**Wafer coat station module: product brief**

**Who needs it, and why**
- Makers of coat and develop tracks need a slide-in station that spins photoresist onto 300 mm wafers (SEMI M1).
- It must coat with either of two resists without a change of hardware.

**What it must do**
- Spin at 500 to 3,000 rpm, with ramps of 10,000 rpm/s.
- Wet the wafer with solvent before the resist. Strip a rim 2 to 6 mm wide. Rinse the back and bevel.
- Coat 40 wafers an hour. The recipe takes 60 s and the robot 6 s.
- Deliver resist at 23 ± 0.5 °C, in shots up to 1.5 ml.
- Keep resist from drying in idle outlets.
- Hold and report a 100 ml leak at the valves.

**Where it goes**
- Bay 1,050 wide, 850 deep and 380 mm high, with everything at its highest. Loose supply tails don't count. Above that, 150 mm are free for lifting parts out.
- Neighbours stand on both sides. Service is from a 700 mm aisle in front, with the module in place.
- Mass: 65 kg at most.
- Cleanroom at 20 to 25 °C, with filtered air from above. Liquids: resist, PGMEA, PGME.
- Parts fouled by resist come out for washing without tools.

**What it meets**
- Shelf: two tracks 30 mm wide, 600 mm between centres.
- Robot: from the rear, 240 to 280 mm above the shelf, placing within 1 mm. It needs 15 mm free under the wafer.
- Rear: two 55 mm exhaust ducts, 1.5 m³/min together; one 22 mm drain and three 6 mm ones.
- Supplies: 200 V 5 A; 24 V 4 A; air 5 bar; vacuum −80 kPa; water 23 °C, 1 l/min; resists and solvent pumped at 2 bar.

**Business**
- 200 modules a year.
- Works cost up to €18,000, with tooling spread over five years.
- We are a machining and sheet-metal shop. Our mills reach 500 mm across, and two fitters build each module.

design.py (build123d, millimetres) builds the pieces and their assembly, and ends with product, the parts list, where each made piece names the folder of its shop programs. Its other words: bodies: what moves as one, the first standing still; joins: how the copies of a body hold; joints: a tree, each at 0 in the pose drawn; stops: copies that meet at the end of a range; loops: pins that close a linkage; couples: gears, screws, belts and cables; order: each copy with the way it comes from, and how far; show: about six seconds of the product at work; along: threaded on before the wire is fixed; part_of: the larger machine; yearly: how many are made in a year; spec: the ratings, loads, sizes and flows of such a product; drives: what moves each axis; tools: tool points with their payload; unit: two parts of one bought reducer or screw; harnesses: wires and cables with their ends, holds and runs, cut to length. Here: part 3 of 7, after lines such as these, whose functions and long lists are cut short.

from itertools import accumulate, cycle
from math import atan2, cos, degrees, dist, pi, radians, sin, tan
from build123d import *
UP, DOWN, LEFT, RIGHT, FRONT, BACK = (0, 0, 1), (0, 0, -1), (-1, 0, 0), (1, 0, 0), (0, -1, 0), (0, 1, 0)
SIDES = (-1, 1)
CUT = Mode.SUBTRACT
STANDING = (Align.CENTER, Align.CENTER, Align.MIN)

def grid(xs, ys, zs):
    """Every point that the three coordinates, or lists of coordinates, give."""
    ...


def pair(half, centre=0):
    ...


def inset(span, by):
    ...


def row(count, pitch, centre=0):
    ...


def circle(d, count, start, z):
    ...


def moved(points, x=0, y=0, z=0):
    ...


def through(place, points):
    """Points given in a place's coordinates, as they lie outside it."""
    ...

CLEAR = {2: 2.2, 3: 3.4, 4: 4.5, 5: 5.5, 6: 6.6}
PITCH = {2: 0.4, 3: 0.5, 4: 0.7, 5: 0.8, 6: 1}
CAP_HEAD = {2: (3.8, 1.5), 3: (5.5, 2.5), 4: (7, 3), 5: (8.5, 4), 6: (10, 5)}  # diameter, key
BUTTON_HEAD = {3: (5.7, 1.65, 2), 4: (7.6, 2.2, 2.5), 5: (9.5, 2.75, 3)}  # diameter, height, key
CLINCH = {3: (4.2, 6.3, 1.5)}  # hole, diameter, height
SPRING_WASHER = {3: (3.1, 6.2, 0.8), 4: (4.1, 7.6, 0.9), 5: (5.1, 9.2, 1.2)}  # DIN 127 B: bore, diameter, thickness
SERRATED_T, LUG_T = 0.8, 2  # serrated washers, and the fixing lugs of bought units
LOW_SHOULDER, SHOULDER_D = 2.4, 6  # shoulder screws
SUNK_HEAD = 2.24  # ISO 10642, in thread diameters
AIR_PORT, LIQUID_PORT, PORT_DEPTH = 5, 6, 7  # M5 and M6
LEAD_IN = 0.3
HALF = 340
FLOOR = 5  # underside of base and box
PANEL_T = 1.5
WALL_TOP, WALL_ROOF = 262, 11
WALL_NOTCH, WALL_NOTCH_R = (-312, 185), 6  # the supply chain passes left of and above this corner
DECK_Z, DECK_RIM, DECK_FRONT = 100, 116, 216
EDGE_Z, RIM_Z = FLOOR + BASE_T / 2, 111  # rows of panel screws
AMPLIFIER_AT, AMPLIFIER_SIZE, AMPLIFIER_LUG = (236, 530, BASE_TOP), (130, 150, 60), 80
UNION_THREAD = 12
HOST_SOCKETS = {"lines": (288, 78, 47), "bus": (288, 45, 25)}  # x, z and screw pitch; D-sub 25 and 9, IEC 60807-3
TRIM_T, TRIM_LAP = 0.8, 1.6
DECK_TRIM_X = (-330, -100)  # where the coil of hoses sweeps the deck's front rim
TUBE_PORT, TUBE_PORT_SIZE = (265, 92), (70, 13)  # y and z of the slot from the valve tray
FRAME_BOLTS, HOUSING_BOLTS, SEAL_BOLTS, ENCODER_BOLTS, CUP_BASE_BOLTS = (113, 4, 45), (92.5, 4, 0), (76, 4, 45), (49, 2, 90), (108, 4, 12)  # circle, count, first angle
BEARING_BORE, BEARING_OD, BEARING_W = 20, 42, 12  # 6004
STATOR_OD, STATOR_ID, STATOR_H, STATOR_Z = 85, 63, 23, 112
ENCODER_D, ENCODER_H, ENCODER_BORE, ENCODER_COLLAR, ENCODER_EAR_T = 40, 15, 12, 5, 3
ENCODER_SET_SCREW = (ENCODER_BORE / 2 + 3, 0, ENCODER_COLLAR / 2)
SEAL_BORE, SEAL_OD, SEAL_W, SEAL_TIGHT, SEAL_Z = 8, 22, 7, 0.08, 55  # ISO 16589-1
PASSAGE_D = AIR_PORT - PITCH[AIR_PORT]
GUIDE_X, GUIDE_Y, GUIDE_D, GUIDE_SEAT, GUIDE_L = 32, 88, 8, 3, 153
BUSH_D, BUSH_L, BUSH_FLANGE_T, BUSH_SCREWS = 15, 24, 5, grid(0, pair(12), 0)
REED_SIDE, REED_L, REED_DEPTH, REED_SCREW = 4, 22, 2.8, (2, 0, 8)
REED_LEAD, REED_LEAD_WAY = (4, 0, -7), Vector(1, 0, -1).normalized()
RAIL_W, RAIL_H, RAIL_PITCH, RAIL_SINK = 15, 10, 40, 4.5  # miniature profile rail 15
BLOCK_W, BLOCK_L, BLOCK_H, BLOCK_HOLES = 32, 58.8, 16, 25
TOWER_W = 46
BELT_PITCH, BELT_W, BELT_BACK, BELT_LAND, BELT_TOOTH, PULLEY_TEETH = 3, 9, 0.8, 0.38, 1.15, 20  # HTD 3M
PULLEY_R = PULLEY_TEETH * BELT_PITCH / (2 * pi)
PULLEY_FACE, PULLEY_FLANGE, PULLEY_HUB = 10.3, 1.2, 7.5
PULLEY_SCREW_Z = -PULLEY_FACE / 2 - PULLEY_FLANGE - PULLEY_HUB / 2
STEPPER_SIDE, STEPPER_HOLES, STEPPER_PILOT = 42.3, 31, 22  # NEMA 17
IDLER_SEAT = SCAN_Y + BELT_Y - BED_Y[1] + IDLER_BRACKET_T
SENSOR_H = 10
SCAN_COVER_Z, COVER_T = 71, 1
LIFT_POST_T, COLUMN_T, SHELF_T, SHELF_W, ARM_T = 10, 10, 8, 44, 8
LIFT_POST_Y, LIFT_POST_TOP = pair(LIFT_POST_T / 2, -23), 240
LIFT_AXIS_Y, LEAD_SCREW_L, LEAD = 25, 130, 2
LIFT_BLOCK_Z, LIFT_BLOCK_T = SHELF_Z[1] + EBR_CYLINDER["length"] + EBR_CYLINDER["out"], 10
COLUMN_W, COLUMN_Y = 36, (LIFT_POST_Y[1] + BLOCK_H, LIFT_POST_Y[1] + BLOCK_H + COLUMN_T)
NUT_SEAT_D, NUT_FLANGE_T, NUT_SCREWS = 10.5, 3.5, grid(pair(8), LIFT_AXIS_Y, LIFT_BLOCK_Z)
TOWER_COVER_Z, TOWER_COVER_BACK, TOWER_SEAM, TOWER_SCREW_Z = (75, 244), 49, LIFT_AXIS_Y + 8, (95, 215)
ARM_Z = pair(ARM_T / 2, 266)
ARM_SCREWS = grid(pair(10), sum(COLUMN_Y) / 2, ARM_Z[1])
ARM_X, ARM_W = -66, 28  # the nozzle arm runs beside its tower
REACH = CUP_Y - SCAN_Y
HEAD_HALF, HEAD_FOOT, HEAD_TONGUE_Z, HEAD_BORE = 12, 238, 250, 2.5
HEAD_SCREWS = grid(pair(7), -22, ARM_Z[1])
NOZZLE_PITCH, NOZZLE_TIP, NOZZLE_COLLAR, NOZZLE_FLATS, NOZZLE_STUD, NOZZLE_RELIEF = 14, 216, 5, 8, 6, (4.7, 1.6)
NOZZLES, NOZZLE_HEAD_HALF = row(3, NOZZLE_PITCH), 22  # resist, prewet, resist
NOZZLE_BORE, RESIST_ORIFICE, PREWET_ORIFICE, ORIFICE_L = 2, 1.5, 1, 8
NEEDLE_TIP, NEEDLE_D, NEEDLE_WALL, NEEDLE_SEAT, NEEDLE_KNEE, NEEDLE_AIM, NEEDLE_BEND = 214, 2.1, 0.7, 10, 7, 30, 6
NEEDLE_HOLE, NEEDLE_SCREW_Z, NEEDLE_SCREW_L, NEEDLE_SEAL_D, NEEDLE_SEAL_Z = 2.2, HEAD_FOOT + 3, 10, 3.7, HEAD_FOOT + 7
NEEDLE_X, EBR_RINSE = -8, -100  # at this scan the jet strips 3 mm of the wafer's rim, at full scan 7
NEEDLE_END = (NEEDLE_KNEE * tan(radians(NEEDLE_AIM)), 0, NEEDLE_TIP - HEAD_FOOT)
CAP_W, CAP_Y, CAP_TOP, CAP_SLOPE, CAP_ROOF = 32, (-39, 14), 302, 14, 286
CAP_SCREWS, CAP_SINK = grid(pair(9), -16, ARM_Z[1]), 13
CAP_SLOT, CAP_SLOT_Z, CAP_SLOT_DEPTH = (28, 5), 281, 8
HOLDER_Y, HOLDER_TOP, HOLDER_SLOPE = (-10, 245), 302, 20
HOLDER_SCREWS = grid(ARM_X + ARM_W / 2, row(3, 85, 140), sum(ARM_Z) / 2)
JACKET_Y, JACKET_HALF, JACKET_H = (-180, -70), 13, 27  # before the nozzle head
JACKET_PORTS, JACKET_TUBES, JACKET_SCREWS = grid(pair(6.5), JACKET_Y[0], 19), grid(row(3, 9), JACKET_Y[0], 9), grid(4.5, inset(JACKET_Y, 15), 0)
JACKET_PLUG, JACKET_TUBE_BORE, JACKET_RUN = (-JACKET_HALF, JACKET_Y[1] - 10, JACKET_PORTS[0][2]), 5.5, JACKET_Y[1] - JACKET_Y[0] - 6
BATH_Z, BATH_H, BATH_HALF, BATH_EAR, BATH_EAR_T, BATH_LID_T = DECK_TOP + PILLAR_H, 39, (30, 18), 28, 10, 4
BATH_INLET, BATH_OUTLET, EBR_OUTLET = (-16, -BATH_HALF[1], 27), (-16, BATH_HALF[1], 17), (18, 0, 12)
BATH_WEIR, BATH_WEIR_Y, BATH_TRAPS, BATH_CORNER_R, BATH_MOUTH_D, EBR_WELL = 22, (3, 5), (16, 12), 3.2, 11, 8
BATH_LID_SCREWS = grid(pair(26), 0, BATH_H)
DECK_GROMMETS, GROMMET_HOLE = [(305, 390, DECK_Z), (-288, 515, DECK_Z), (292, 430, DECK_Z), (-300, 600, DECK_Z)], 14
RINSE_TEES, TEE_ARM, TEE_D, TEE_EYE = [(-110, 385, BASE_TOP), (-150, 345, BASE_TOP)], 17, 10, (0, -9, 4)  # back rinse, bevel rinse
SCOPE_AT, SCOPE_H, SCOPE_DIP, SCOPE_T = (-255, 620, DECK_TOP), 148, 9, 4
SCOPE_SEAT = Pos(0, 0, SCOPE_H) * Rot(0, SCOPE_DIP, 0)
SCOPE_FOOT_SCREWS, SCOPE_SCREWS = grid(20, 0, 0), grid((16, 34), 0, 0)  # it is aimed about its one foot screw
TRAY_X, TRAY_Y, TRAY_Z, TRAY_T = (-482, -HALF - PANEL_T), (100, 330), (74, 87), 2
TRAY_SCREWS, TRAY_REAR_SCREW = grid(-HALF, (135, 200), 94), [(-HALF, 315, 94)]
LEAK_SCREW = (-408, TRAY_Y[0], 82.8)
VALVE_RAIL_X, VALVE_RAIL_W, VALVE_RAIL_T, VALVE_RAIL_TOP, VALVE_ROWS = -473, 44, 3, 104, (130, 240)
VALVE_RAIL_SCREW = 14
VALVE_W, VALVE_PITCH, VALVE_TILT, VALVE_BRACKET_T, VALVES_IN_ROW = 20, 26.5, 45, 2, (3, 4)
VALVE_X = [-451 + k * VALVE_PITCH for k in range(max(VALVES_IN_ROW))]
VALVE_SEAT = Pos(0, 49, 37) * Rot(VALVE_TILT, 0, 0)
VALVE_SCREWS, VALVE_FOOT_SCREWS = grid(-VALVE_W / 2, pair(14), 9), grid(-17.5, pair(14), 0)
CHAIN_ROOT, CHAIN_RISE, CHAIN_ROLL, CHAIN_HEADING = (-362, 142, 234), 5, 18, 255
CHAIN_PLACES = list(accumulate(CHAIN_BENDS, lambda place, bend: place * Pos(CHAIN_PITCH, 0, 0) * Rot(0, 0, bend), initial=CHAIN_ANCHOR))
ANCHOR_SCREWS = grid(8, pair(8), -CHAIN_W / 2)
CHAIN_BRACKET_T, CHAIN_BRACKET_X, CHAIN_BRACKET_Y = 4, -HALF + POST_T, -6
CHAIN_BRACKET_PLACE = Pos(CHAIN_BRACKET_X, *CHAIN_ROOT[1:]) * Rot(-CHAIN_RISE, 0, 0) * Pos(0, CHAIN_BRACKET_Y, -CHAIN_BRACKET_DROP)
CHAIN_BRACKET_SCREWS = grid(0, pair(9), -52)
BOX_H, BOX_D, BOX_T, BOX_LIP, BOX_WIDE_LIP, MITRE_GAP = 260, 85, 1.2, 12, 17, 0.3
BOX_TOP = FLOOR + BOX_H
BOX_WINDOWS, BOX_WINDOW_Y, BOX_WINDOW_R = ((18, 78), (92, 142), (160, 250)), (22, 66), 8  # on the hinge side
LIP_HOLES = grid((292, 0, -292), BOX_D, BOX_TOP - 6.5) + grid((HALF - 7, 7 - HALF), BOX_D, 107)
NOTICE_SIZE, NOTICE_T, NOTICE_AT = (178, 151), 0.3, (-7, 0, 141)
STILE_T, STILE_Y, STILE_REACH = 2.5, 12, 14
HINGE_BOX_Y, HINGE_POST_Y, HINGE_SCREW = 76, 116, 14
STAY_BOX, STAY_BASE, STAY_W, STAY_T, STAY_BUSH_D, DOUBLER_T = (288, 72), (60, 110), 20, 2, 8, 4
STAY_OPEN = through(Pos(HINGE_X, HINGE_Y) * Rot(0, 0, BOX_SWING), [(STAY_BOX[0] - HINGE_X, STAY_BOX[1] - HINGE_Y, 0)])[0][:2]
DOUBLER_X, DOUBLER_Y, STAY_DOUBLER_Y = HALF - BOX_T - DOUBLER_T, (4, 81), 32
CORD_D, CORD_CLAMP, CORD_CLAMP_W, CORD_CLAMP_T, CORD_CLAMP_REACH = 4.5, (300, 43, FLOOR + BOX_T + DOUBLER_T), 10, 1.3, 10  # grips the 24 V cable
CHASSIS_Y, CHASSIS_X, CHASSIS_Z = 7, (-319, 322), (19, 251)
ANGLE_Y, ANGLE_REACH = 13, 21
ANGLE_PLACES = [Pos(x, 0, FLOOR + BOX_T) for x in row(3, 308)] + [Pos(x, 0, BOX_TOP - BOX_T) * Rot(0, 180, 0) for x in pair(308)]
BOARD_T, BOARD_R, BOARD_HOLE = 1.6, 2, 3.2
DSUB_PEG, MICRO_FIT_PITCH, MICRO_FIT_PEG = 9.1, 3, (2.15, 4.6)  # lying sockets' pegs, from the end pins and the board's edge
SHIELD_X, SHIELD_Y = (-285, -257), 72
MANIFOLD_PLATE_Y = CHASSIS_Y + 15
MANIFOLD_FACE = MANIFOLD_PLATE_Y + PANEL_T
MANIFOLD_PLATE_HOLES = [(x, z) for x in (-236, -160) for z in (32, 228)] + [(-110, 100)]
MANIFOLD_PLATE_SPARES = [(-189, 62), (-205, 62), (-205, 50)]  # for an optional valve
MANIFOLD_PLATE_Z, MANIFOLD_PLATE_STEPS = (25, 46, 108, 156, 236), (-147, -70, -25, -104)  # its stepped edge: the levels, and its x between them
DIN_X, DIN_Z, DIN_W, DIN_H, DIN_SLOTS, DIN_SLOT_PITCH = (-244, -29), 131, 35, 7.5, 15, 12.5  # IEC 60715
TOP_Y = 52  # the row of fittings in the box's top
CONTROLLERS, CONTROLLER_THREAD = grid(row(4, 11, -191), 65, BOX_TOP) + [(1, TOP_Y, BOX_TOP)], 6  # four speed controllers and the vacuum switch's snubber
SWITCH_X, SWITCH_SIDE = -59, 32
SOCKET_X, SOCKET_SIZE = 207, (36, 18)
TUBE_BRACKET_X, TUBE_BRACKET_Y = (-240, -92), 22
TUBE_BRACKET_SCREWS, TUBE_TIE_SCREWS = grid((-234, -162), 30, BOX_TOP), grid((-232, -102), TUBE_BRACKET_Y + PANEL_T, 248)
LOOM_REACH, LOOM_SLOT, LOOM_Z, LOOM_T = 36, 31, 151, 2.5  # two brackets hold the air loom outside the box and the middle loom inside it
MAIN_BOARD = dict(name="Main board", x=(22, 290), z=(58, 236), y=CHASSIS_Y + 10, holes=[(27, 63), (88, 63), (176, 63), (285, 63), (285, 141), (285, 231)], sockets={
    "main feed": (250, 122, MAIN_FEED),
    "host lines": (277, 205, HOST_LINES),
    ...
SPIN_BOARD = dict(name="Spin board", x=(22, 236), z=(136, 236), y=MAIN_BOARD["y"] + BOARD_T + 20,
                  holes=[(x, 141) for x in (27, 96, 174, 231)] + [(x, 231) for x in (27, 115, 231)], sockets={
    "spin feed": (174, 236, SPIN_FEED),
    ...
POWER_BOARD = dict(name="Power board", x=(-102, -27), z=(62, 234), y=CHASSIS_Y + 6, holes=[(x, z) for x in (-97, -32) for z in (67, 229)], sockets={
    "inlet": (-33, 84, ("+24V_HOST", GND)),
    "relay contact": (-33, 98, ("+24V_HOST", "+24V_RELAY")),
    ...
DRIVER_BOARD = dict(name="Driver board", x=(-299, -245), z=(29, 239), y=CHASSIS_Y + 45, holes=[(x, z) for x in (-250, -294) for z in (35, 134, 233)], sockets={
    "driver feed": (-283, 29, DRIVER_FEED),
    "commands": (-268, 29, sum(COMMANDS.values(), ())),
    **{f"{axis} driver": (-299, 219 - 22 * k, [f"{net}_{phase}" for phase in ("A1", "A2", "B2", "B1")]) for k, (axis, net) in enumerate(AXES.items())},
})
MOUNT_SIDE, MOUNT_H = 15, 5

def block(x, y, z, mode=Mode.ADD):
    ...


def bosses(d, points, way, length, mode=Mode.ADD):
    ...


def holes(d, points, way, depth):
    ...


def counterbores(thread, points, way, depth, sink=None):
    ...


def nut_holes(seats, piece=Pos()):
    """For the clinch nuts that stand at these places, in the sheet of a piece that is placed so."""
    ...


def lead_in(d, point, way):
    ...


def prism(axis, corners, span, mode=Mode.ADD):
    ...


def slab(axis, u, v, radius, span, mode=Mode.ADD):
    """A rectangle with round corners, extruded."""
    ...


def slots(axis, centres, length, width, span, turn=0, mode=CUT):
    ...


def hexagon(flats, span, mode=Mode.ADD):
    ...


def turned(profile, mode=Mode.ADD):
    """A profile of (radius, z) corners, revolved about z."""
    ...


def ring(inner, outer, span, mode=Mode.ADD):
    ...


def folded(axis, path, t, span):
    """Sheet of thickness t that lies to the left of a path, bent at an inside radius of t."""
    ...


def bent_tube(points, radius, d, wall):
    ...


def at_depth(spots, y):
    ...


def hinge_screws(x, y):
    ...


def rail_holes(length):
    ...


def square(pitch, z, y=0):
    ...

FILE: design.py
def make_tower_cover():
    half, (foot, top) = TOWER_W / 2 + COVER_T, TOWER_COVER_Z
    with BuildPart() as cover:
        folded("Z", [(half, TOWER_SEAM), (half, TOWER_COVER_BACK), (-half, TOWER_COVER_BACK), (-half, LIFT_POST_Y[0])], COVER_T, (foot, top - 2 * COVER_T))
        folded("X", [(TOWER_COVER_BACK, foot), (TOWER_COVER_BACK, top), (COLUMN_Y[1] + 2, top)], COVER_T, pair(half - 2 * COVER_T))
        holes(CLEAR[3], grid(-half, sum(LIFT_POST_Y) / 2, TOWER_SCREW_Z), RIGHT, COVER_T)
    return cover.part


def make_tower_side():
    """The lift's leads or air fittings pass under it."""
    front, back, foot, top, sill = LIFT_POST_Y[0], TOWER_SEAM - 0.5, TOWER_COVER_Z[0], TOWER_COVER_Z[1] - 2 * COVER_T, LIFT_BLOCK_Z - 2
    with BuildPart() as side:
        prism("X", [(front, foot, 1), (-15, foot, 1), (-15, sill, 5), (back, sill, 1), (back, top, 1), (front, top, 1)], (TOWER_W / 2, TOWER_W / 2 + COVER_T))
        holes(CLEAR[3], grid(TOWER_W / 2, sum(LIFT_POST_Y) / 2, TOWER_SCREW_Z), RIGHT, COVER_T)
    return side.part


def make_nozzle_arm():
    left, right = pair(ARM_W / 2, ARM_X)
    root, end = COLUMN_W / 2, REACH - HEAD_HALF
    with BuildPart() as arm:
        prism("Z", [(root, CAP_Y[0], 3), (root, CAP_Y[1], 3), (right + 22, CAP_Y[1], 9), (right, CAP_Y[1] + 22, 9),
                    (right, end), (left, end), (left, -8, 8), (-root, -8, 9), (-root, CAP_Y[0], 3)], ARM_Z)
        holes(CLEAR[4], ARM_SCREWS + moved(HEAD_SCREWS, ARM_X, REACH), DOWN, ARM_T)
        holes(CLEAR[3], moved(JACKET_SCREWS, ARM_X, REACH, ARM_Z[1]), DOWN, ARM_T)
        holes(3, CAP_SCREWS, DOWN, ARM_T)
        holes(3, HOLDER_SCREWS, LEFT, 7)
    return arm.part


def make_ebr_arm():
    with BuildPart() as arm:
        prism("Z", [(-COLUMN_W / 2, -6, 3), (COLUMN_W / 2, -6, 3), (ARM_W / 2, REACH - HEAD_HALF), (-ARM_W / 2, REACH - HEAD_HALF)], ARM_Z)
        holes(CLEAR[4], ARM_SCREWS + moved(HEAD_SCREWS, 0, REACH), DOWN, ARM_T)
    return arm.part


def make_arm_cap():
    (front, back), foot = CAP_Y, ARM_Z[1]
    with BuildPart() as cap:
        prism("X", [(front, foot), (back, foot), (back, CAP_TOP - 6), (back - 6, CAP_TOP), (front + CAP_SLOPE, CAP_TOP), (front, CAP_TOP - CAP_SLOPE)], pair(CAP_W / 2))
        slab("Z", pair(CAP_W / 2 - 2), (-9, back - 3), 4, (foot, CAP_ROOF), CUT)  # over the arm's screws
        slots("Y", [(0, CAP_SLOT_Z)], *CAP_SLOT, (front, front + CAP_SLOT_DEPTH))
        counterbores(3, moved(CAP_SCREWS, z=CAP_TOP - foot), DOWN, CAP_TOP - foot, CAP_SINK)
    return cap.part


def make_tube_holder():
    left, right = pair(ARM_W / 2, ARM_X)
    front = HOLDER_Y[0]
    with BuildPart() as holder:
        folded("Y", [(right + COVER_T, ARM_Z[0]), (right + COVER_T, HOLDER_TOP), (left, HOLDER_TOP)], COVER_T, HOLDER_Y)
        prism("X", [(front, HOLDER_TOP - 3 - HOLDER_SLOPE), (front + HOLDER_SLOPE, HOLDER_TOP - 3), (front + HOLDER_SLOPE, HOLDER_TOP), (front, HOLDER_TOP)], (left, 0), CUT)
        block((left, 0), (front, 44), (ARM_Z[0], ARM_Z[1] + 1), CUT)  # over the arm's root
        holes(CLEAR[3], HOLDER_SCREWS, RIGHT, COVER_T)
    return holder.part


def make_water_jacket():
    """Tempered water runs out and back above the three liquid tubes, which pass through it just before the nozzles."""
    length = JACKET_Y[1] - JACKET_Y[0]
    with BuildPart() as jacket:
        block(pair(JACKET_HALF), JACKET_Y, (0, JACKET_H))
        holes(JACKET_TUBE_BORE, JACKET_TUBES, BACK, length)
        holes(LIQUID_PORT - PITCH[LIQUID_PORT], JACKET_PORTS, BACK, JACKET_RUN)
        holes(LIQUID_PORT, JACKET_PORTS, BACK, PORT_DEPTH)
        holes(PASSAGE_D, [JACKET_PLUG], RIGHT, JACKET_HALF + 6)
        holes(AIR_PORT, [JACKET_PLUG], RIGHT, 6)
        holes(3, JACKET_SCREWS, UP, 4.6)
    return jacket.part


def head(half, ports, bore, floor):
    """A block at the arm's end, with a tongue under the arm and a passage down from each port."""
    block(pair(half), pair(HEAD_HALF), (HEAD_FOOT, ARM_Z[1]))
    block(pair(half), (-32, -HEAD_HALF), (HEAD_TONGUE_Z, ARM_Z[0]))
    holes(4, HEAD_SCREWS, DOWN, ARM_Z[1] - HEAD_TONGUE_Z)
    holes(LIQUID_PORT, grid(ports, 0, ARM_Z[1]), DOWN, PORT_DEPTH)
    holes(bore, grid(ports, 0, ARM_Z[1]), DOWN, ARM_Z[1] - floor)


def make_nozzle_head():
    with BuildPart() as body:
        head(NOZZLE_HEAD_HALF, NOZZLES, HEAD_BORE, HEAD_FOOT + PORT_DEPTH)
        holes(LIQUID_PORT, grid(NOZZLES, 0, HEAD_FOOT), UP, PORT_DEPTH)
    return body.part


def make_ebr_head():
    with BuildPart() as body:
        head(ARM_W / 2, NEEDLE_X, NEEDLE_SEAL_D, NEEDLE_SEAL_Z)
        holes(NEEDLE_HOLE, [(NEEDLE_X, 0, HEAD_FOOT)], UP, NEEDLE_SEAT)
        lead_in(NEEDLE_HOLE, (NEEDLE_X, 0, HEAD_FOOT), UP)
        holes(3, [(NEEDLE_X, HEAD_HALF, NEEDLE_SCREW_Z)], FRONT, HEAD_HALF)  # a set screw under the O-ring holds the needle and its aim
        holes(3 - PITCH[3], [(NEEDLE_X, 0, NEEDLE_SCREW_Z)], FRONT, 2 * PITCH[3])
    return body.part


def nozzle(orifice):
    tip, stud, (relief, relief_l) = NOZZLE_TIP - HEAD_FOOT, LIQUID_PORT / 2, NOZZLE_RELIEF
    with BuildPart() as body:
        turned([(0, tip), (1.5, tip), (3, -NOZZLE_COLLAR), (5, -NOZZLE_COLLAR), (5, 0), (relief / 2, 0), (relief / 2, relief_l), (stud, relief_l), (stud, NOZZLE_STUD - 0.7),
                (stud - 0.7, NOZZLE_STUD), (0, NOZZLE_STUD)])
        holes(orifice, [(0, 0, tip)], UP, ORIFICE_L)
        holes(NOZZLE_BORE, [(0, 0, tip + ORIFICE_L)], UP, NOZZLE_STUD - tip)
        for side in SIDES:
            block(pair(5), (side * NOZZLE_FLATS / 2, side * 6), (-NOZZLE_COLLAR, 0), CUT)  # spanner flats
    return body.part


def make_resist_nozzle():
    return nozzle(RESIST_ORIFICE)


def make_prewet_nozzle():
    return nozzle(PREWET_ORIFICE)


def make_ebr_needle():
    with BuildPart() as needle:
        bent_tube([(0, 0, NEEDLE_SEAT), (0, 0, NEEDLE_END[2] + NEEDLE_KNEE), NEEDLE_END], NEEDLE_BEND, NEEDLE_D, NEEDLE_WALL)  # aims outward
    return needle.part


def bath(half):
    slab("Z", pair(half), pair(BATH_EAR + 9), 4, (0, BATH_EAR_T))
    block(pair(half), pair(BATH_HALF[1]), (0, BATH_H))
    holes(CLEAR[SHOULDER_D], grid(0, pair(BATH_EAR), 0), UP, BATH_EAR_T)


def make_nozzle_bath():
    """Solvent fills the upper trap under the tips, runs over the weir into the lower trap, and drains."""
    with BuildPart() as body:
        bath(BATH_HALF[0])
        slab("Z", pair(NOZZLE_HEAD_HALF), pair(HEAD_HALF), BATH_CORNER_R, (BATH_WEIR, BATH_H), CUT)
        slab("Z", pair(NOZZLE_HEAD_HALF), (-HEAD_HALF, BATH_WEIR_Y[0]), BATH_CORNER_R, (BATH_TRAPS[0], BATH_WEIR), CUT)
        slab("Z", pair(NOZZLE_HEAD_HALF), (BATH_WEIR_Y[1], HEAD_HALF), BATH_CORNER_R, (BATH_TRAPS[1], BATH_WEIR), CUT)
        holes(LIQUID_PORT, [BATH_INLET], BACK, 8)
        holes(LIQUID_PORT, [BATH_OUTLET], FRONT, 8)
        holes(3, BATH_LID_SCREWS, DOWN, 9)
    return body.part


def make_bath_lid():
    with BuildPart() as lid:
        slab("Z", pair(BATH_HALF[0]), pair(BATH_HALF[1]), 2, (0, BATH_LID_T))
        holes(BATH_MOUTH_D, grid(NOZZLES, 0, 0), UP, BATH_LID_T)
        holes(CLEAR[3], moved(BATH_LID_SCREWS, z=-BATH_H), UP, BATH_LID_T)
    return lid.part


def make_ebr_bath():
    with BuildPart() as body:
        bath(EBR_OUTLET[0])
        holes(24, [(0, 0, BATH_H)], DOWN, BATH_H - EBR_WELL)
        holes(LIQUID_PORT, [EBR_OUTLET], LEFT, 8)
    return body.part


def make_scope_bracket():
    with BuildPart() as bracket:
        folded("Y", [(32, SCOPE_T), (0, SCOPE_T), (0, SCOPE_H), (40 * cos(radians(SCOPE_DIP)), SCOPE_H - 40 * sin(radians(SCOPE_DIP)))], SCOPE_T, pair(15))
        holes(CLEAR[5], SCOPE_FOOT_SCREWS, UP, SCOPE_T)
        with Locations(SCOPE_SEAT):
            holes(CLEAR[3], SCOPE_SCREWS, UP, SCOPE_T)
    return bracket.part


# Valve station


def make_valve_tray():
    """A drip tray; its corners are welded shut."""
    (left, right), (front, back), (foot, rim) = TRAY_X, TRAY_Y, TRAY_Z
    with BuildPart() as tray:
        folded("X", [(front, rim), (front, foot), (back, foot), (back, rim)], TRAY_T, inset(TRAY_X, 2 * TRAY_T))
        folded("Y", [(left, rim), (left, foot), (right, foot), (right, DECK_Z)], TRAY_T, inset(TRAY_Y, 2 * TRAY_T))
        slab("X", pair(38, TUBE_PORT[0]), (rim - 2, DECK_Z + 10), 4, pair(5, right), CUT)
        holes(CLEAR[4], TRAY_SCREWS, LEFT, 5)
        holes(CLEAR[3], TRAY_REAR_SCREW, LEFT, 5)
        holes(CLEAR[3], [LEAK_SCREW], BACK, TRAY_T)
    return tray.part


def make_valve_rail():
    foot = VALVE_RAIL_TOP - VALVE_RAIL_T
    with BuildPart() as rail:
        folded("Y", [(VALVE_RAIL_X, foot), (TRAY_X[1], foot), (TRAY_X[1], RIM_Z + 6)], VALVE_RAIL_T, pair(VALVE_RAIL_W / 2))
        holes(CLEAR[3], grid(TRAY_X[1], pair(VALVE_RAIL_SCREW), RIM_Z), LEFT, VALVE_RAIL_T)
        holes(3, [p for x in VALVE_X for p in moved(VALVE_FOOT_SCREWS, x, 0, foot)], UP, VALVE_RAIL_T)
    return rail.part


def make_valve_bracket():
    face = -VALVE_W / 2
    with BuildPart() as bracket:
        folded("Y", [(face - 12, 0), (face, 0), (face, 9)], VALVE_BRACKET_T, pair(20))
        prism("X", [(-20, 9), (20, 9), (64, 52, 4), (52, 64, 4), (0, 12)], (face - VALVE_BRACKET_T, face))
        holes(CLEAR[3], VALVE_FOOT_SCREWS, UP, VALVE_BRACKET_T)
        holes(CLEAR[3], through(VALVE_SEAT, VALVE_SCREWS), LEFT, VALVE_BRACKET_T)
    return bracket.part


def make_chain_bracket():
    reach = 45
    with BuildPart() as bracket:
        folded("Y", [(-reach, -reach * tan(radians(CHAIN_ROLL))), (0, 0), (0, -60)], CHAIN_BRACKET_T, pair(16))
        holes(CLEAR[4], CHAIN_BRACKET_SCREWS, RIGHT, CHAIN_BRACKET_T)
        with Locations(CHAIN_BRACKET_PLACE.inverse() * CHAIN_PLACES[0]):
            holes(CLEAR[4], ANCHOR_SCREWS, DOWN, CHAIN_BRACKET_T)
    return bracket.part


# Electrical box


def hinge_side_openings(span):
    for window in BOX_WINDOWS:
        slab("X", BOX_WINDOW_Y, window, BOX_WINDOW_R, span, CUT)


def make_box_shell():
    """A channel of mirror sheet with two mitred return lips."""
    root = 2 * BOX_T + MITRE_GAP
    with BuildPart() as shell:
        folded("X", [(BOX_D, BOX_TOP - root), (BOX_D, BOX_TOP), (0, BOX_TOP), (0, FLOOR), (BOX_D, FLOOR), (BOX_D, FLOOR + root)], BOX_T, pair(HALF))
        for edge, way in ((FLOOR, 1), (BOX_TOP, -1)):
            prism("Y", [(root + MITRE_GAP - HALF, edge + way * root), (HALF - root - MITRE_GAP, edge + way * root),
                        (HALF - BOX_LIP - MITRE_GAP, edge + way * BOX_LIP), (BOX_WIDE_LIP + MITRE_GAP - HALF, edge + way * BOX_LIP)], (BOX_D - BOX_T, BOX_D))
        holes(CLINCH[3][0], LIP_HOLES, FRONT, BOX_T)
        with Locations(*ANGLE_PLACES):
            holes(CLEAR[3], [(0, ANGLE_Y, 0)], DOWN, BOX_T)
        holes(CLEAR[3], TUBE_BRACKET_SCREWS, DOWN, BOX_T)
        holes(CONTROLLER_THREAD + 0.4, CONTROLLERS, DOWN, BOX_T)
        block(pair(SWITCH_SIDE / 2 + 0.1, SWITCH_X), pair(SWITCH_SIDE / 2 + 0.1, TOP_Y), pair(2, BOX_TOP), CUT)
        block(pair(SOCKET_SIZE[0] / 2 + 0.1, SOCKET_X), pair(SOCKET_SIZE[1] / 2 + 0.1, TOP_Y), pair(2, BOX_TOP), CUT)
        holes(CLEAR[4], [(*STAY_BOX, FLOOR), (*CORD_CLAMP[:2], FLOOR)], UP, BOX_T)
    return shell.part


def box_end(side, lip):
    """An end wall with its mitred lip."""
    root = 2 * BOX_T + MITRE_GAP
    foot, top = inset((FLOOR, BOX_TOP), root + MITRE_GAP)
    # Welded into the shell, since no punch of the brake reaches under the lips
    folded("Z", [(side * HALF, 2 * root), (side * HALF, BOX_D), (side * (HALF - root), BOX_D)][::side], BOX_T, (foot, top))
    low, high = inset((FLOOR, BOX_TOP), BOX_T)
    prism("X", [(BOX_T, low, BOX_T), (BOX_D - root, low), (BOX_D - root, high), (BOX_T, high, BOX_T)], pair(BOX_T / 2, side * (HALF - BOX_T / 2)))
    prism("Y", [(side * (HALF - root), foot), (side * (HALF - lip), FLOOR + BOX_LIP + MITRE_GAP), (side * (HALF - lip), BOX_TOP - BOX_LIP - MITRE_GAP), (side * (HALF - root), top)],
          (BOX_D - BOX_T, BOX_D))
    holes(CLINCH[3][0], LIP_HOLES, FRONT, BOX_T)


def make_catch_end():
    with BuildPart() as end:
        box_end(-1, BOX_WIDE_LIP)
    return end.part


def make_hinge_end():
    with BuildPart() as end:
        box_end(1, BOX_LIP)
        hinge_side_openings(pair(2, HALF))
        holes(CLEAR[4], hinge_screws(HALF, HINGE_BOX_Y), LEFT, BOX_T)
    return end.part


def make_stay_doubler():
    """Leads the stay's pull into the box's floor and the hinge doubler."""
    foot = FLOOR + BOX_T
    with BuildPart() as doubler:
        slab("Z", (STAY_BOX[0] - STAY_W / 2, DOUBLER_X), (STAY_DOUBLER_Y, DOUBLER_Y[1]), 3, (foot, foot + DOUBLER_T))
        holes(4, [(*STAY_BOX, foot + DOUBLER_T), CORD_CLAMP], DOWN, DOUBLER_T)
    return doubler.part


def make_hinge_doubler():
    """Backs the hinge end from floor to roof, and takes the hinges' screws."""
    with BuildPart() as doubler:
        slab("X", DOUBLER_Y, inset((FLOOR, BOX_TOP), BOX_T), 2, (0, DOUBLER_T))
        hinge_side_openings((0, DOUBLER_T))
        holes(4, hinge_screws(0, HINGE_BOX_Y), RIGHT, DOUBLER_T)
    return doubler.part


def make_notice():
    with BuildPart() as notice:
        slab("Y", pair(NOTICE_SIZE[0] / 2), pair(NOTICE_SIZE[1] / 2), 2, (-NOTICE_T, 0))
    return notice.part


def make_hinge_stile():
    with BuildPart() as stile:
        folded("Z", [(0, BOX_D - 2), (0, STILE_Y), (STILE_REACH, STILE_Y)], STILE_T, (FLOOR, BOX_TOP))
        hinge_side_openings((0, STILE_T))
        holes(CLEAR[4], hinge_screws(0, HINGE_BOX_Y), RIGHT, STILE_T)
    return stile.part


def make_loom_bracket():
    with BuildPart() as bracket:
        folded("Z", [(LOOM_REACH, 0), (0, 0), (0, -28)], LOOM_T, pair(7))
        slots("Y", [(LOOM_SLOT, 0)], 7, 3, pair(LOOM_T), 90)  # for the tie
    return bracket.part


def make_catch_tab():
    with BuildPart() as tab:
        folded("Z", [(0, -22), (0, 0), (-13, 0)], PANEL_T, pair(19))
    return tab.part


def make_stay():
    """The far end of its slot stops the box."""
    shut, wide, eye = dist(STAY_BOX, STAY_BASE), dist(STAY_OPEN, STAY_BASE), STAY_BUSH_D + 0.2
    with BuildPart() as stay:
        slots("Z", [(wide / 2, 0)], wide + STAY_W, STAY_W, (0, STAY_T), mode=Mode.ADD)
        holes(eye, [(0, 0, 0)], UP, STAY_T)
        slots("Z", [((shut - 2 + wide) / 2, 0)], wide - shut + 2 + eye, eye, (0, STAY_T))
    return stay.part


def make_chassis_angle():
    back = CHASSIS_Y - 2 * PANEL_T
    with BuildPart() as angle:
        folded("X", [(back, ANGLE_REACH + 6), (back, 0), (ANGLE_Y + 6, 0)], PANEL_T, pair(8))
        nut_holes(ANGLE_NUTS)
    return angle.part


def make_chassis():
    with BuildPart() as chassis:
        slab("Y", CHASSIS_X, CHASSIS_Z, 3, (CHASSIS_Y - PANEL_T, CHASSIS_Y))
        nut_holes(NUTS["Chassis"])
        slab("Y", (DOUBLER_X - LOOM_REACH - 3, HALF), pair(10, LOOM_Z), 3, (0, CHASSIS_Y), CUT)  # passes the loom bracket on its way in
        with Locations(*ANGLE_PLACES):
            holes(CLEAR[3], [(0, CHASSIS_Y, ANGLE_REACH)], FRONT, PANEL_T)
    return chassis.part


def board_place(board):
    """A board's origin is its lower corner on the hinge side; its parts look out of the box."""
    return Plane(origin=(board["x"][1], board["y"], board["z"][0]), x_dir=LEFT, z_dir=BACK).location


def bare_board(board, spots, pegs=(), peg_d=BOARD_HOLE):
    (left, right), (foot, top) = board["x"], board["z"]
    with BuildPart() as card:
        slab("Z", (0, right - left), (0, top - foot), BOARD_R, (0, BOARD_T))
        holes(BOARD_HOLE, [(right - x, z - foot, 0) for x, z in spots], UP, BOARD_T)
        if pegs:
            holes(peg_d, [(right - x, z - foot, 0) for x, z in pegs], UP, BOARD_T)
    return card.part


def make_main_board():
    sockets, half = MAIN_BOARD["sockets"], HOST_SOCKETS["bus"][2] / 2
    lying = [(x, MAIN_BOARD["z"][0] + DSUB_PEG) for name in ("host bus", "bus onward") for x in pair(half, sockets[name][0])]
    upright = [(sockets["scope port"][0], z) for z in pair(half, sockets["scope port"][1])]
    return bare_board(MAIN_BOARD, MAIN_BOARD["holes"] + SPIN_BOARD["holes"], lying + upright)


def make_spin_board():
    rows = dict(zip(SPIN_BOARD["z"], inset(SPIN_BOARD["z"], MICRO_FIT_PEG[1])))
    pegs = [(peg, rows[z]) for x, z, nets in SPIN_BOARD["sockets"].values() if z in rows for peg in pair((len(nets) - 1) * MICRO_FIT_PITCH / 2 - MICRO_FIT_PEG[0], x)]
    return bare_board(SPIN_BOARD, SPIN_BOARD["holes"], pegs, 3)


def make_power_board():
    return bare_board(POWER_BOARD, POWER_BOARD["holes"])


def make_driver_board():
    return bare_board(DRIVER_BOARD, DRIVER_BOARD["holes"])


def make_driver_shield():
    foot = DRIVER_BOARD["y"] + BOARD_T
    with BuildPart() as shield:
        folded("Z", [(SHIELD_X[0], SHIELD_Y - COVER_T), (SHIELD_X[1], SHIELD_Y - COVER_T), (SHIELD_X[1], foot), (DRIVER_BOARD["x"][1], foot)], COVER_T, inset(DRIVER_BOARD["z"], 1))
        holes(CLEAR[3], at_depth(DRIVER_BOARD["holes"][:3], foot), BACK, COVER_T)
    return shield.part


def make_manifold_plate():
    steps = [(x, z) for k, x in enumerate(MANIFOLD_PLATE_STEPS) for z in MANIFOLD_PLATE_Z[k:k + 2]]
    with BuildPart() as plate:
        prism("Y", [(DIN_X[0], MANIFOLD_PLATE_Z[0]), *steps, (DIN_X[0], MANIFOLD_PLATE_Z[-1])], (MANIFOLD_PLATE_Y, MANIFOLD_FACE))
        holes(CLEAR[3], at_depth(MANIFOLD_PLATE_HOLES, MANIFOLD_FACE), FRONT, PANEL_T)
        nut_holes(NUTS["Manifold plate"])
        holes(2.5, at_depth(MANIFOLD_PLATE_SPARES, MANIFOLD_FACE), FRONT, PANEL_T)
    return plate.part


def make_tube_bracket():
    under = BOX_TOP - BOX_T
    with BuildPart() as bracket:
        folded("X", [(TUBE_BRACKET_Y + 13, under), (TUBE_BRACKET_Y, under), (TUBE_BRACKET_Y, 240)], PANEL_T, TUBE_BRACKET_X)
        nut_holes(NUTS["Tube bracket"])
    return bracket.part


# Bought parts: fasteners


def cap_screw(d, length):
    head_d, key = CAP_HEAD[d]
    with BuildPart() as screw:
        turned([(0, -length), (d / 2, -length), (d / 2, 0), (head_d / 2, 0), (head_d / 2, 0.9 * d), (head_d / 2 - 0.1 * d, d), (0, d)])
        hexagon(key, (0.45 * d, d), CUT)
    return screw.part


def button_screw(d, length):
    head_d, high, key = BUTTON_HEAD[d]
    with BuildPart() as screw:
        turned([(0, -length), (d / 2, -length), (d / 2, 0), (head_d / 2, 0), (head_d / 2, 0.2 * high), (0.38 * head_d, 0.68 * high), (0.22 * head_d, high), (0, high)])
        hexagon(key, (0.3 * high, high), CUT)
    return screw.part


def sunk_screw(d, length):
    with BuildPart() as screw:
        turned([(0, -length), (d / 2, -length), (d / 2, (1 - SUNK_HEAD) * d / 2), (SUNK_HEAD * d / 2, 0), (0, 0)])
        hexagon({4: 2.5, 6: 4}[d], (-0.45 * d, 0), CUT)
    return screw.part

def pan_screw(d, length):
    with BuildPart() as screw:
        turned([(0, -length), (d / 2, -length), (d / 2, 0), (2.8, 0), (2.8, 2.4, 1.3), (0, 2.4)])
        block(pair(1.4), pair(0.35), (1, 2.4), CUT)
        block(pair(0.35), pair(1.4), (1, 2.4), CUT)
    return screw.part


def set_screw(d, length):
    with BuildPart() as screw:
        bosses(d, [(0, 0, 0)], DOWN, length)
        hexagon(d / 2, (-length / 2, 0), CUT)
    return screw.part


def dowel(d, length):
    with BuildPart() as pin:
        Cylinder(d / 2, length, align=STANDING)
    return pin.part


def grooved_pin(d, length, span):
    with BuildPart() as pin:
        Cylinder(d / 2, length, align=STANDING)
        chamfer(pin.edges().filter_by(GeomType.CIRCLE), LEAD_IN)
        holes(d / 8, circle(d, 3, 30, span[0]), UP, span[1] - span[0])
    return pin.part


def spring_pin(d, length):
    with BuildPart() as pin:
        ring(0.6 * d, d, (0, length))
        block((0, d), pair(0.06 * d), (0, length), CUT)
    return pin.part


def slotted_set_screw(d, length):
    with BuildPart() as screw:
        bosses(d, [(0, 0, 0)], DOWN, length)
        block(pair(d), pair(d / 12), (-0.4 * d, 0), CUT)
    return screw.part


def sleeve(inner, outer, length):
    with BuildPart() as tube:
        ring(inner, outer, (0, length))
    return tube.part


def hexagon_nut(d, flats, high):
    with BuildPart() as nut:
        hexagon(flats, (0, high))
        holes(d, [(0, 0, 0)], UP, high)
    return nut.part


def standoff(length, stud):
    with BuildPart() as post:
        hexagon(5.5, (0, length))
        bosses(3, [(0, 0, 0)], DOWN, stud)
        holes(3, [(0, 0, length)], DOWN, 5.2)
    return post.part


def make_chuck_screw():
    with BuildPart() as screw:
        add(cap_screw(5, 12))
        holes(2, [(0, 0, 5)], DOWN, 17)  # the vacuum passes through it
    return screw.part


def shoulder_screw(d, length, shoulder, head_d, high, key):
    """Its shoulder seats on z = 0."""
    top = shoulder + high
    with BuildPart() as screw:
        turned([(0, -length), (d / 2, -length), (d / 2, 0), (SHOULDER_D / 2, 0), (SHOULDER_D / 2, shoulder), (head_d / 2, shoulder), (head_d / 2, top, 1), (0, top)])
        hexagon(key, (top - 0.7 * key, top), CUT)
    return screw.part


def spring_washer(d):
    bore, outer, high = SPRING_WASHER[d]
    with BuildPart() as washer:
        ring(bore, outer, (0, high))
        block((0, outer), pair(0.15), (0, high), CUT)
    return washer.part


def make_cord_clamp():
    """A P-clip, shut; the screw stands on the origin and the cable runs along x."""
    middle, half = (-CORD_CLAMP_REACH, CORD_D / 2 + CORD_CLAMP_T), CORD_CLAMP_W / 2
    with BuildPart() as clip:
        bosses(CORD_D + 2 * CORD_CLAMP_T, [(-half, *middle)], RIGHT, CORD_CLAMP_W)
        prism("Z", [(-half, middle[0]), (half, middle[0]), (half, half, 4), (-half, half, 4)], (0, 2 * CORD_CLAMP_T))
        holes(CORD_D, [(-half, *middle)], RIGHT, CORD_CLAMP_W)
        holes(CLEAR[4], ORIGIN, UP, 2 * CORD_CLAMP_T)
    return clip.part


def make_stay_bush():
    with BuildPart() as bush:
        bosses(STAY_BUSH_D, ORIGIN, UP, LOW_SHOULDER)
        holes(SHOULDER_D, ORIGIN, UP, LOW_SHOULDER)
    return bush.part


def clinch_nut(d):
    shank, body, high = CLINCH[d]
    with BuildPart() as nut:
        turned([(d / 2, -0.9), (shank / 2, -0.9), (shank / 2, 0), (body / 2, 0), (body / 2, high), (d / 2, high)])
    return nut.part


def make_grommet():
    r = GROMMET_HOLE / 2
    with BuildPart() as grommet:
        turned([(4, -2), (r + 1.5, -2), (r + 1.5, 0), (r, 0), (r, PANEL_T), (r + 2, PANEL_T), (r + 2, PANEL_T + 2.5, 1.5), (4, PANEL_T + 2.5)])
    return grommet.part


def edge_trim(y, z, radius, sheet):
    """A U-strip round an opening in a sheet that lies across x."""
    with BuildPart() as trim:
        slab("X", y, z, radius, (0, sheet))
        for span in ((-TRIM_T, 0), (sheet, sheet + TRIM_T)):
            slab("X", inset(y, -TRIM_LAP), inset(z, -TRIM_LAP), radius + TRIM_LAP, span)
        slab("X", inset(y, TRIM_T), inset(z, TRIM_T), radius - TRIM_T, (-TRIM_T, sheet + TRIM_T), CUT)
    return trim.part


def make_wall_trim():
    """The U-strip, led round the corner of the front wall's notch, on which the coil of hoses leans."""
    ring = edge_trim((-HALF - 10, WALL_NOTCH[0]), (WALL_NOTCH[1], WALL_TOP + 10), WALL_NOTCH_R, PANEL_T)
    with BuildPart() as trim:
        add(ring)
        block(pair(5), (-HALF, 0), (0, WALL_TOP - 5), Mode.INTERSECT)  # it ends under the wall's bend
    return trim.part


def make_deck_trim():
    with BuildPart() as trim:
        block(DECK_TRIM_X, (-TRIM_T, PANEL_T + TRIM_T), (-TRIM_LAP, TRIM_T))
        block(DECK_TRIM_X, (0, PANEL_T), (-TRIM_LAP, 0), CUT)
    return trim.part


# Bought parts: fittings, with the thread below z = 0 and an elbow's socket along x


def straight_fitting(thread, flats, length, tube):
    with BuildPart() as fitting:
        bosses(thread, [(0, 0, 0)], DOWN, 4)
        hexagon(flats, (0, length / 2))
        bosses(flats - 0.5, [(0, 0, 0)], UP, length)
        holes(tube, [(0, 0, length)], DOWN, length - 3)
        holes(2.5, [(0, 0, -4)], UP, length)
    return fitting.part


def elbow_fitting(thread, body, high, reach, tube):
    with BuildPart() as fitting:
        bosses(thread, [(0, 0, 0)], DOWN, 4)
        hexagon(body - 1, (0, 3))
        bosses(body - 1.5, [(0, 0, 0)], UP, high + body / 2 + 0.5)
        bosses(body, [(0, 0, high)], RIGHT, reach)
        holes(tube, [(reach, 0, high)], LEFT, reach - 6)
        holes(2.5, [(0, 0, -4)], UP, high + 5.5)
        holes(2, [(0, 0, high)], RIGHT, reach)
    return fitting.part


def make_rinse_tee():
    return tee(4)


def make_vacuum_tee():
    return tee(6)


def tee(run):
    """Lies on z = 0, with its run along x and its 4 mm branch toward +y."""
    middle = [(0, 0, TEE_D / 2)]
    with BuildPart() as body:
        block(pair(TEE_D / 2), pair(TEE_D / 2), (0, TEE_D))
        slots("Z", [(0, TEE_EYE[1] / 2)], 7 - TEE_EYE[1], 7, (0, TEE_EYE[2]), 90, Mode.ADD)
        holes(CLEAR[3], [TEE_EYE], DOWN, TEE_EYE[2])
        for way in (LEFT, RIGHT, BACK):
            bosses(TEE_D - 1, middle, way, TEE_ARM)
        for way, d in ((LEFT, run), (RIGHT, run), (BACK, 4)):
            holes(d, moved(middle, *Vector(way) * 6), way, TEE_ARM)
        holes(run - 1, moved(middle, x=-TEE_ARM), RIGHT, 2 * TEE_ARM)
        holes(2.5, middle, BACK, TEE_ARM)
    return body.part


def make_water_plug():
    with BuildPart() as plug:
        turned([(0, -4), (AIR_PORT / 2, -4), (AIR_PORT / 2, 0), (4, 0), (4, 3), (0, 3)])
        hexagon(2.5, (0.5, 3), CUT)
    return plug.part


def make_hose_barb():
    with BuildPart() as barb:
        turned([(0, -4), (LIQUID_PORT / 2, -4), (LIQUID_PORT / 2, 0), (3, 8), (3.6, 8), (3, 12), (3.6, 12), (2.8, 16), (0, 16)])
        hexagon(10, (0, 4))
        holes(4, [(0, 0, -4)], UP, 20)
    return barb.part


def make_tie_mount():
    with BuildPart() as mount:
        slab("Z", pair(MOUNT_SIDE / 2), pair(MOUNT_SIDE / 2), 2, (0, 2))
        block(pair(4.5), pair(3), (0, MOUNT_H))
        block(pair(2.5), pair(3), (2, MOUNT_H - 1.2), CUT)
    return mount.part


def make_bulkhead_union():
    with BuildPart() as union:
        hexagon(17, (0, 4))
        bosses(UNION_THREAD, [(0, 0, -18)], UP, 30)
        holes(4, [(0, 0, -18)], UP, 30)
        holes(6, [(0, 0, -18), (0, 0, 0)], UP, 12)
    return union.part


# Bought parts: spindle


def make_stator():
    with BuildPart() as stator:
        ring(STATOR_ID, STATOR_OD, (0, STATOR_H))
        turned([(32.8, -5.5, 1.5), (40.3, -5.5, 1.5), (40.3, STATOR_H + 5.5, 1.5), (32.8, STATOR_H + 5.5, 1.5)])  # end windings
        with PolarLocations(STATOR_ID / 2, 18):
            Box(2.4, 1.2, STATOR_H, align=STANDING, mode=CUT)
    return stator.part


def make_bearing_inner_ring():
    with BuildPart() as inner:
        ring(BEARING_BORE, 27, (0, BEARING_W))
        ring(25.6, 28, pair(1, BEARING_W / 2), CUT)  # the balls' track
    return inner.part


def make_bearing_outer_ring():
    with BuildPart() as outer:
        ring(27.1, BEARING_OD, (0, BEARING_W))
        ring(25.7, 28, pair(0.98, BEARING_W / 2))
    return outer.part


def make_encoder_hub():
    with BuildPart() as hub:
        ring(ENCODER_BORE, ENCODER_BORE + 6, (0, ENCODER_COLLAR + ENCODER_H))
        holes(3, [ENCODER_SET_SCREW], LEFT, 4)
    return hub.part


def make_encoder():
    with BuildPart() as encoder:
        ring(ENCODER_BORE + 6.2, ENCODER_D, (-ENCODER_H, 0))
        slots("Z", [(0, 0)], ENCODER_BOLTS[0] + 8, 8, (-ENCODER_EAR_T, 0), 90, Mode.ADD)
        holes(ENCODER_BORE + 6.2, [(0, 0, 0)], DOWN, ENCODER_H)
        holes(CLEAR[3], circle(*ENCODER_BOLTS, 0), DOWN, ENCODER_EAR_T)
    return encoder.part


def make_vacuum_seal():
    """A PTFE lip in a steel case. The lip lies along the shaft toward the air, which presses it on; the case backs it on the vacuum's side."""
    case, lip = (SEAL_OD + SEAL_TIGHT) / 2, SEAL_BORE / 2
    with BuildPart() as seal:
        turned([(case - LEAD_IN, 0), (case, 1), (case, SEAL_W), (9.5, SEAL_W), (9.5, 2), (6, 2), (4.8, 3.5), (4.8, 6), (lip, 5.2), (lip, 3.5), (4.8, 1.5), (4.8, 0)])
    return seal.part


def o_ring(bore, cord):
    with BuildPart() as seal:
        Torus((bore + cord) / 2, cord / 2)
    return seal.part


def make_ball_bush():
    """Its flange bears on z = 0 from below; the pilot stands above."""
    with BuildPart() as bush:
        bosses(BUSH_D - 0.04, [(0, 0, BUSH_FLANGE_T)], DOWN, BUSH_L)
        slots("Z", [(0, 0)], 32, 21, (-BUSH_FLANGE_T, 0), 90, Mode.ADD)
        Hole(GUIDE_D / 2 + 0.02)
        holes(CLEAR[3], BUSH_SCREWS, DOWN, BUSH_FLANGE_T)
    return bush.part


def make_fibre_head():
    with BuildPart() as sensor:
        bosses(3, [(0, 0, -8)], UP, 19)
        hexagon(5.5, (-2, 0))
    return sensor.part


def make_guide_rod():
    with BuildPart() as rod:
        Cylinder(GUIDE_D / 2, GUIDE_L, align=STANDING)
        chamfer(rod.edges().filter_by(GeomType.CIRCLE), 0.5)
        holes(4, [(0, 0, 0)], UP, 10)
    return rod.part


def cylinder_body(bore, stroke, side, length, pitch, screw, rod, **rest):
    """The rear face lies on z = 0 and the ports look along +y."""
    with BuildPart() as body:
        slab("Z", pair(side / 2), pair(side / 2), side / 10, (0, length))
        holes(bore, [(0, 0, 12)], UP, stroke + 10)
        holes(rod + 0.1, [(0, 0, length)], DOWN, 20)
        holes(screw, square(pitch, 0), UP, 2 * screw)
        holes(AIR_PORT, grid(0, side / 2, (6, length - 6)), FRONT, 4.5)
        for way in SIDES:
            block(pair(REED_SIDE / 2, way * (side / 2 - REED_DEPTH)), pair(REED_SIDE / 2), (0, length), CUT)  # T-slots for the reed switches
            block(pair(REED_DEPTH, way * side / 2), pair(1.3), (0, length), CUT)
    return body.part


def cylinder_rod(bore, length, rod, out, tip, **rest):
    with BuildPart() as piston:
        turned([(0, 12), (bore / 2 - 0.05, 12), (bore / 2 - 0.05, 22), (rod / 2, 22), (rod / 2, length + out), (0, length + out)])
        holes(tip, [(0, 0, length + out)], DOWN, 12)
    return piston.part


def make_reed_switch():
    with BuildPart() as switch:
        Box(REED_SIDE, REED_SIDE, REED_L)
        bosses(2.4, [REED_LEAD], -REED_LEAD_WAY, 6)
        holes(2, [REED_SCREW], LEFT, REED_SIDE)
    return switch.part


# Bought parts: scan units


def rail_section(length, play, mode):
    w, waist = RAIL_W / 2 + play, 6.3 + play
    side = [(w, -play), (w, 4.5), (waist, 5.8), (waist, 6.8), (w, 8), (w, RAIL_H + play)]
    prism("X", side + [(-y, z) for y, z in side[::-1]], pair(length / 2), mode)


def profile_rail(length):
    with BuildPart() as rail:
        rail_section(length, 0, Mode.ADD)
        with Locations(*grid(rail_holes(length), 0, RAIL_H)):
            CounterBoreHole(1.75, 3, RAIL_SINK)
    return rail.part


def make_rail_block():
    with BuildPart() as slide:
        block(pair(21.7), pair(BLOCK_W / 2), (4, BLOCK_H))
        block(pair(BLOCK_L / 2), pair(BLOCK_W / 2 - 0.5), (4, BLOCK_H - 0.6))  # end caps with wipers
        rail_section(BLOCK_L, 0.05, CUT)
        holes(3, square(BLOCK_HOLES, BLOCK_H), DOWN, 4)
    return slide.part


def stepper(length, shaft):
    with BuildPart() as motor:
        block(pair(STEPPER_SIDE / 2), pair(STEPPER_SIDE / 2), (-length, 0))
        chamfer(motor.edges().filter_by(Axis.Z), 4.5)
        bosses(STEPPER_PILOT, [(0, 0, 0)], UP, 2)
        holes(shaft + 0.1, [(0, 0, 2)], DOWN, 22)
        holes(3, square(STEPPER_HOLES, 0), DOWN, 4.5)
    return motor.part


def make_scan_motor_shaft():
    with BuildPart() as shaft:
        bosses(5, [(0, 0, -20)], UP, 44)
        block(pair(3), (2, 3), (6, 24), CUT)
    return shaft.part


def make_lift_nut():
    with BuildPart() as nut:
        turned([(4.05, -NUT_FLANGE_T), (11, -NUT_FLANGE_T), (11, 0), (5.1, 0), (5.1, 11.5), (4.05, 11.5)])
        holes(3.5, moved(NUT_SCREWS, 0, -LIFT_AXIS_Y, -LIFT_BLOCK_Z), DOWN, NUT_FLANGE_T)
    return nut.part


def toothed_wheel():
    """Centred on the belt's middle."""
    tip = PULLEY_R - BELT_LAND
    Cylinder(tip, PULLEY_FACE)
    with PolarLocations(tip, PULLEY_TEETH, 180 / PULLEY_TEETH):
        Box(2.56, 2, PULLEY_FACE, mode=CUT)
    bosses(23, grid(0, 0, (PULLEY_FACE / 2, -PULLEY_FACE / 2 - PULLEY_FLANGE)), UP, PULLEY_FLANGE)


def make_scan_pulley():
    hub = -PULLEY_FACE / 2 - PULLEY_FLANGE
    with BuildPart() as pulley:
        toothed_wheel()
        bosses(14, [(0, 0, hub)], DOWN, PULLEY_HUB)
        Hole(2.5)
        holes(3, [(0, 0, PULLEY_SCREW_Z)], BACK, 7)
    return pulley.part


def make_idler_pulley():
    with BuildPart() as pulley:
        toothed_wheel()
        Hole(4.03)
    return pulley.part


def make_idler_axle():
    seat, end = IDLER_SEAT, PULLEY_FACE / 2 + PULLEY_FLANGE + 0.1
    with BuildPart() as axle:
        turned([(0, seat - 6), (2.5, seat - 6), (2.5, seat), (5, seat), (5, -end), (4, -end), (4, end), (5, end), (5, end + 3), (0, end + 3)])
        hexagon(4, (end, end + 3), CUT)
    return axle.part


def belt_point(centres, s, h):
    """The point that lies s along the loop, clockwise from the top of the first pulley, and h outside the pitch line."""
    half = centres + pi * PULLEY_R
    way, s = (1, s) if s < half else (-1, s - half)
    turn = max(s - centres, 0) / PULLEY_R
    return (centres / 2 + way * (min(s, centres) - centres / 2 + (PULLEY_R + h) * sin(turn)), way * (PULLEY_R + h) * cos(turn))


def timing_belt(centres):
    tooth = [(-0.95, -BELT_LAND), (-0.55, -BELT_LAND - BELT_TOOTH), (0.55, -BELT_LAND - BELT_TOOTH), (0.95, -BELT_LAND)]
    teeth = round(2 * centres / BELT_PITCH) + PULLEY_TEETH
    with BuildPart() as belt:
        slots("Z", [(centres / 2, 0)], centres + 2 * (PULLEY_R + BELT_BACK), 2 * (PULLEY_R + BELT_BACK), pair(BELT_W / 2), mode=Mode.ADD)
        prism("Z", [belt_point(centres, (k + 0.5) * BELT_PITCH + u, h) for k in range(teeth) for u, h in tooth], pair(BELT_W / 2), CUT)
    return belt.part


def make_home_sensor():
    with BuildPart() as sensor:
        slab("Z", pair(12), pair(3), 1, (0, SENSOR_H))
        Hole(1.6)
    return sensor.part


def make_scope():
    with BuildPart() as camera:
        slab("X", pair(14.5), (0, 29), 2, (2, 44))
        bosses(22, [(44, 0, 14.5)], RIGHT, 24)
        holes(17, [(68, 0, 14.5)], LEFT, 2)
        holes(3, SCOPE_SCREWS, UP, 5)
    return camera.part


def make_servo_amplifier():
    w, length, high = AMPLIFIER_SIZE
    with BuildPart() as amplifier:
        block(pair(w / 2), pair(length / 2), (0, high))
        block(pair(12), pair(AMPLIFIER_LUG + 6), (0, LUG_T))
        with Locations(*grid(0, row(14, 10), 0)):
            block((w / 2 - 25, w / 2), pair(3.5), (4, high), CUT)  # cooling fins
        holes(CLEAR[4], grid(0, pair(AMPLIFIER_LUG), 0), UP, LUG_T)
    return amplifier.part
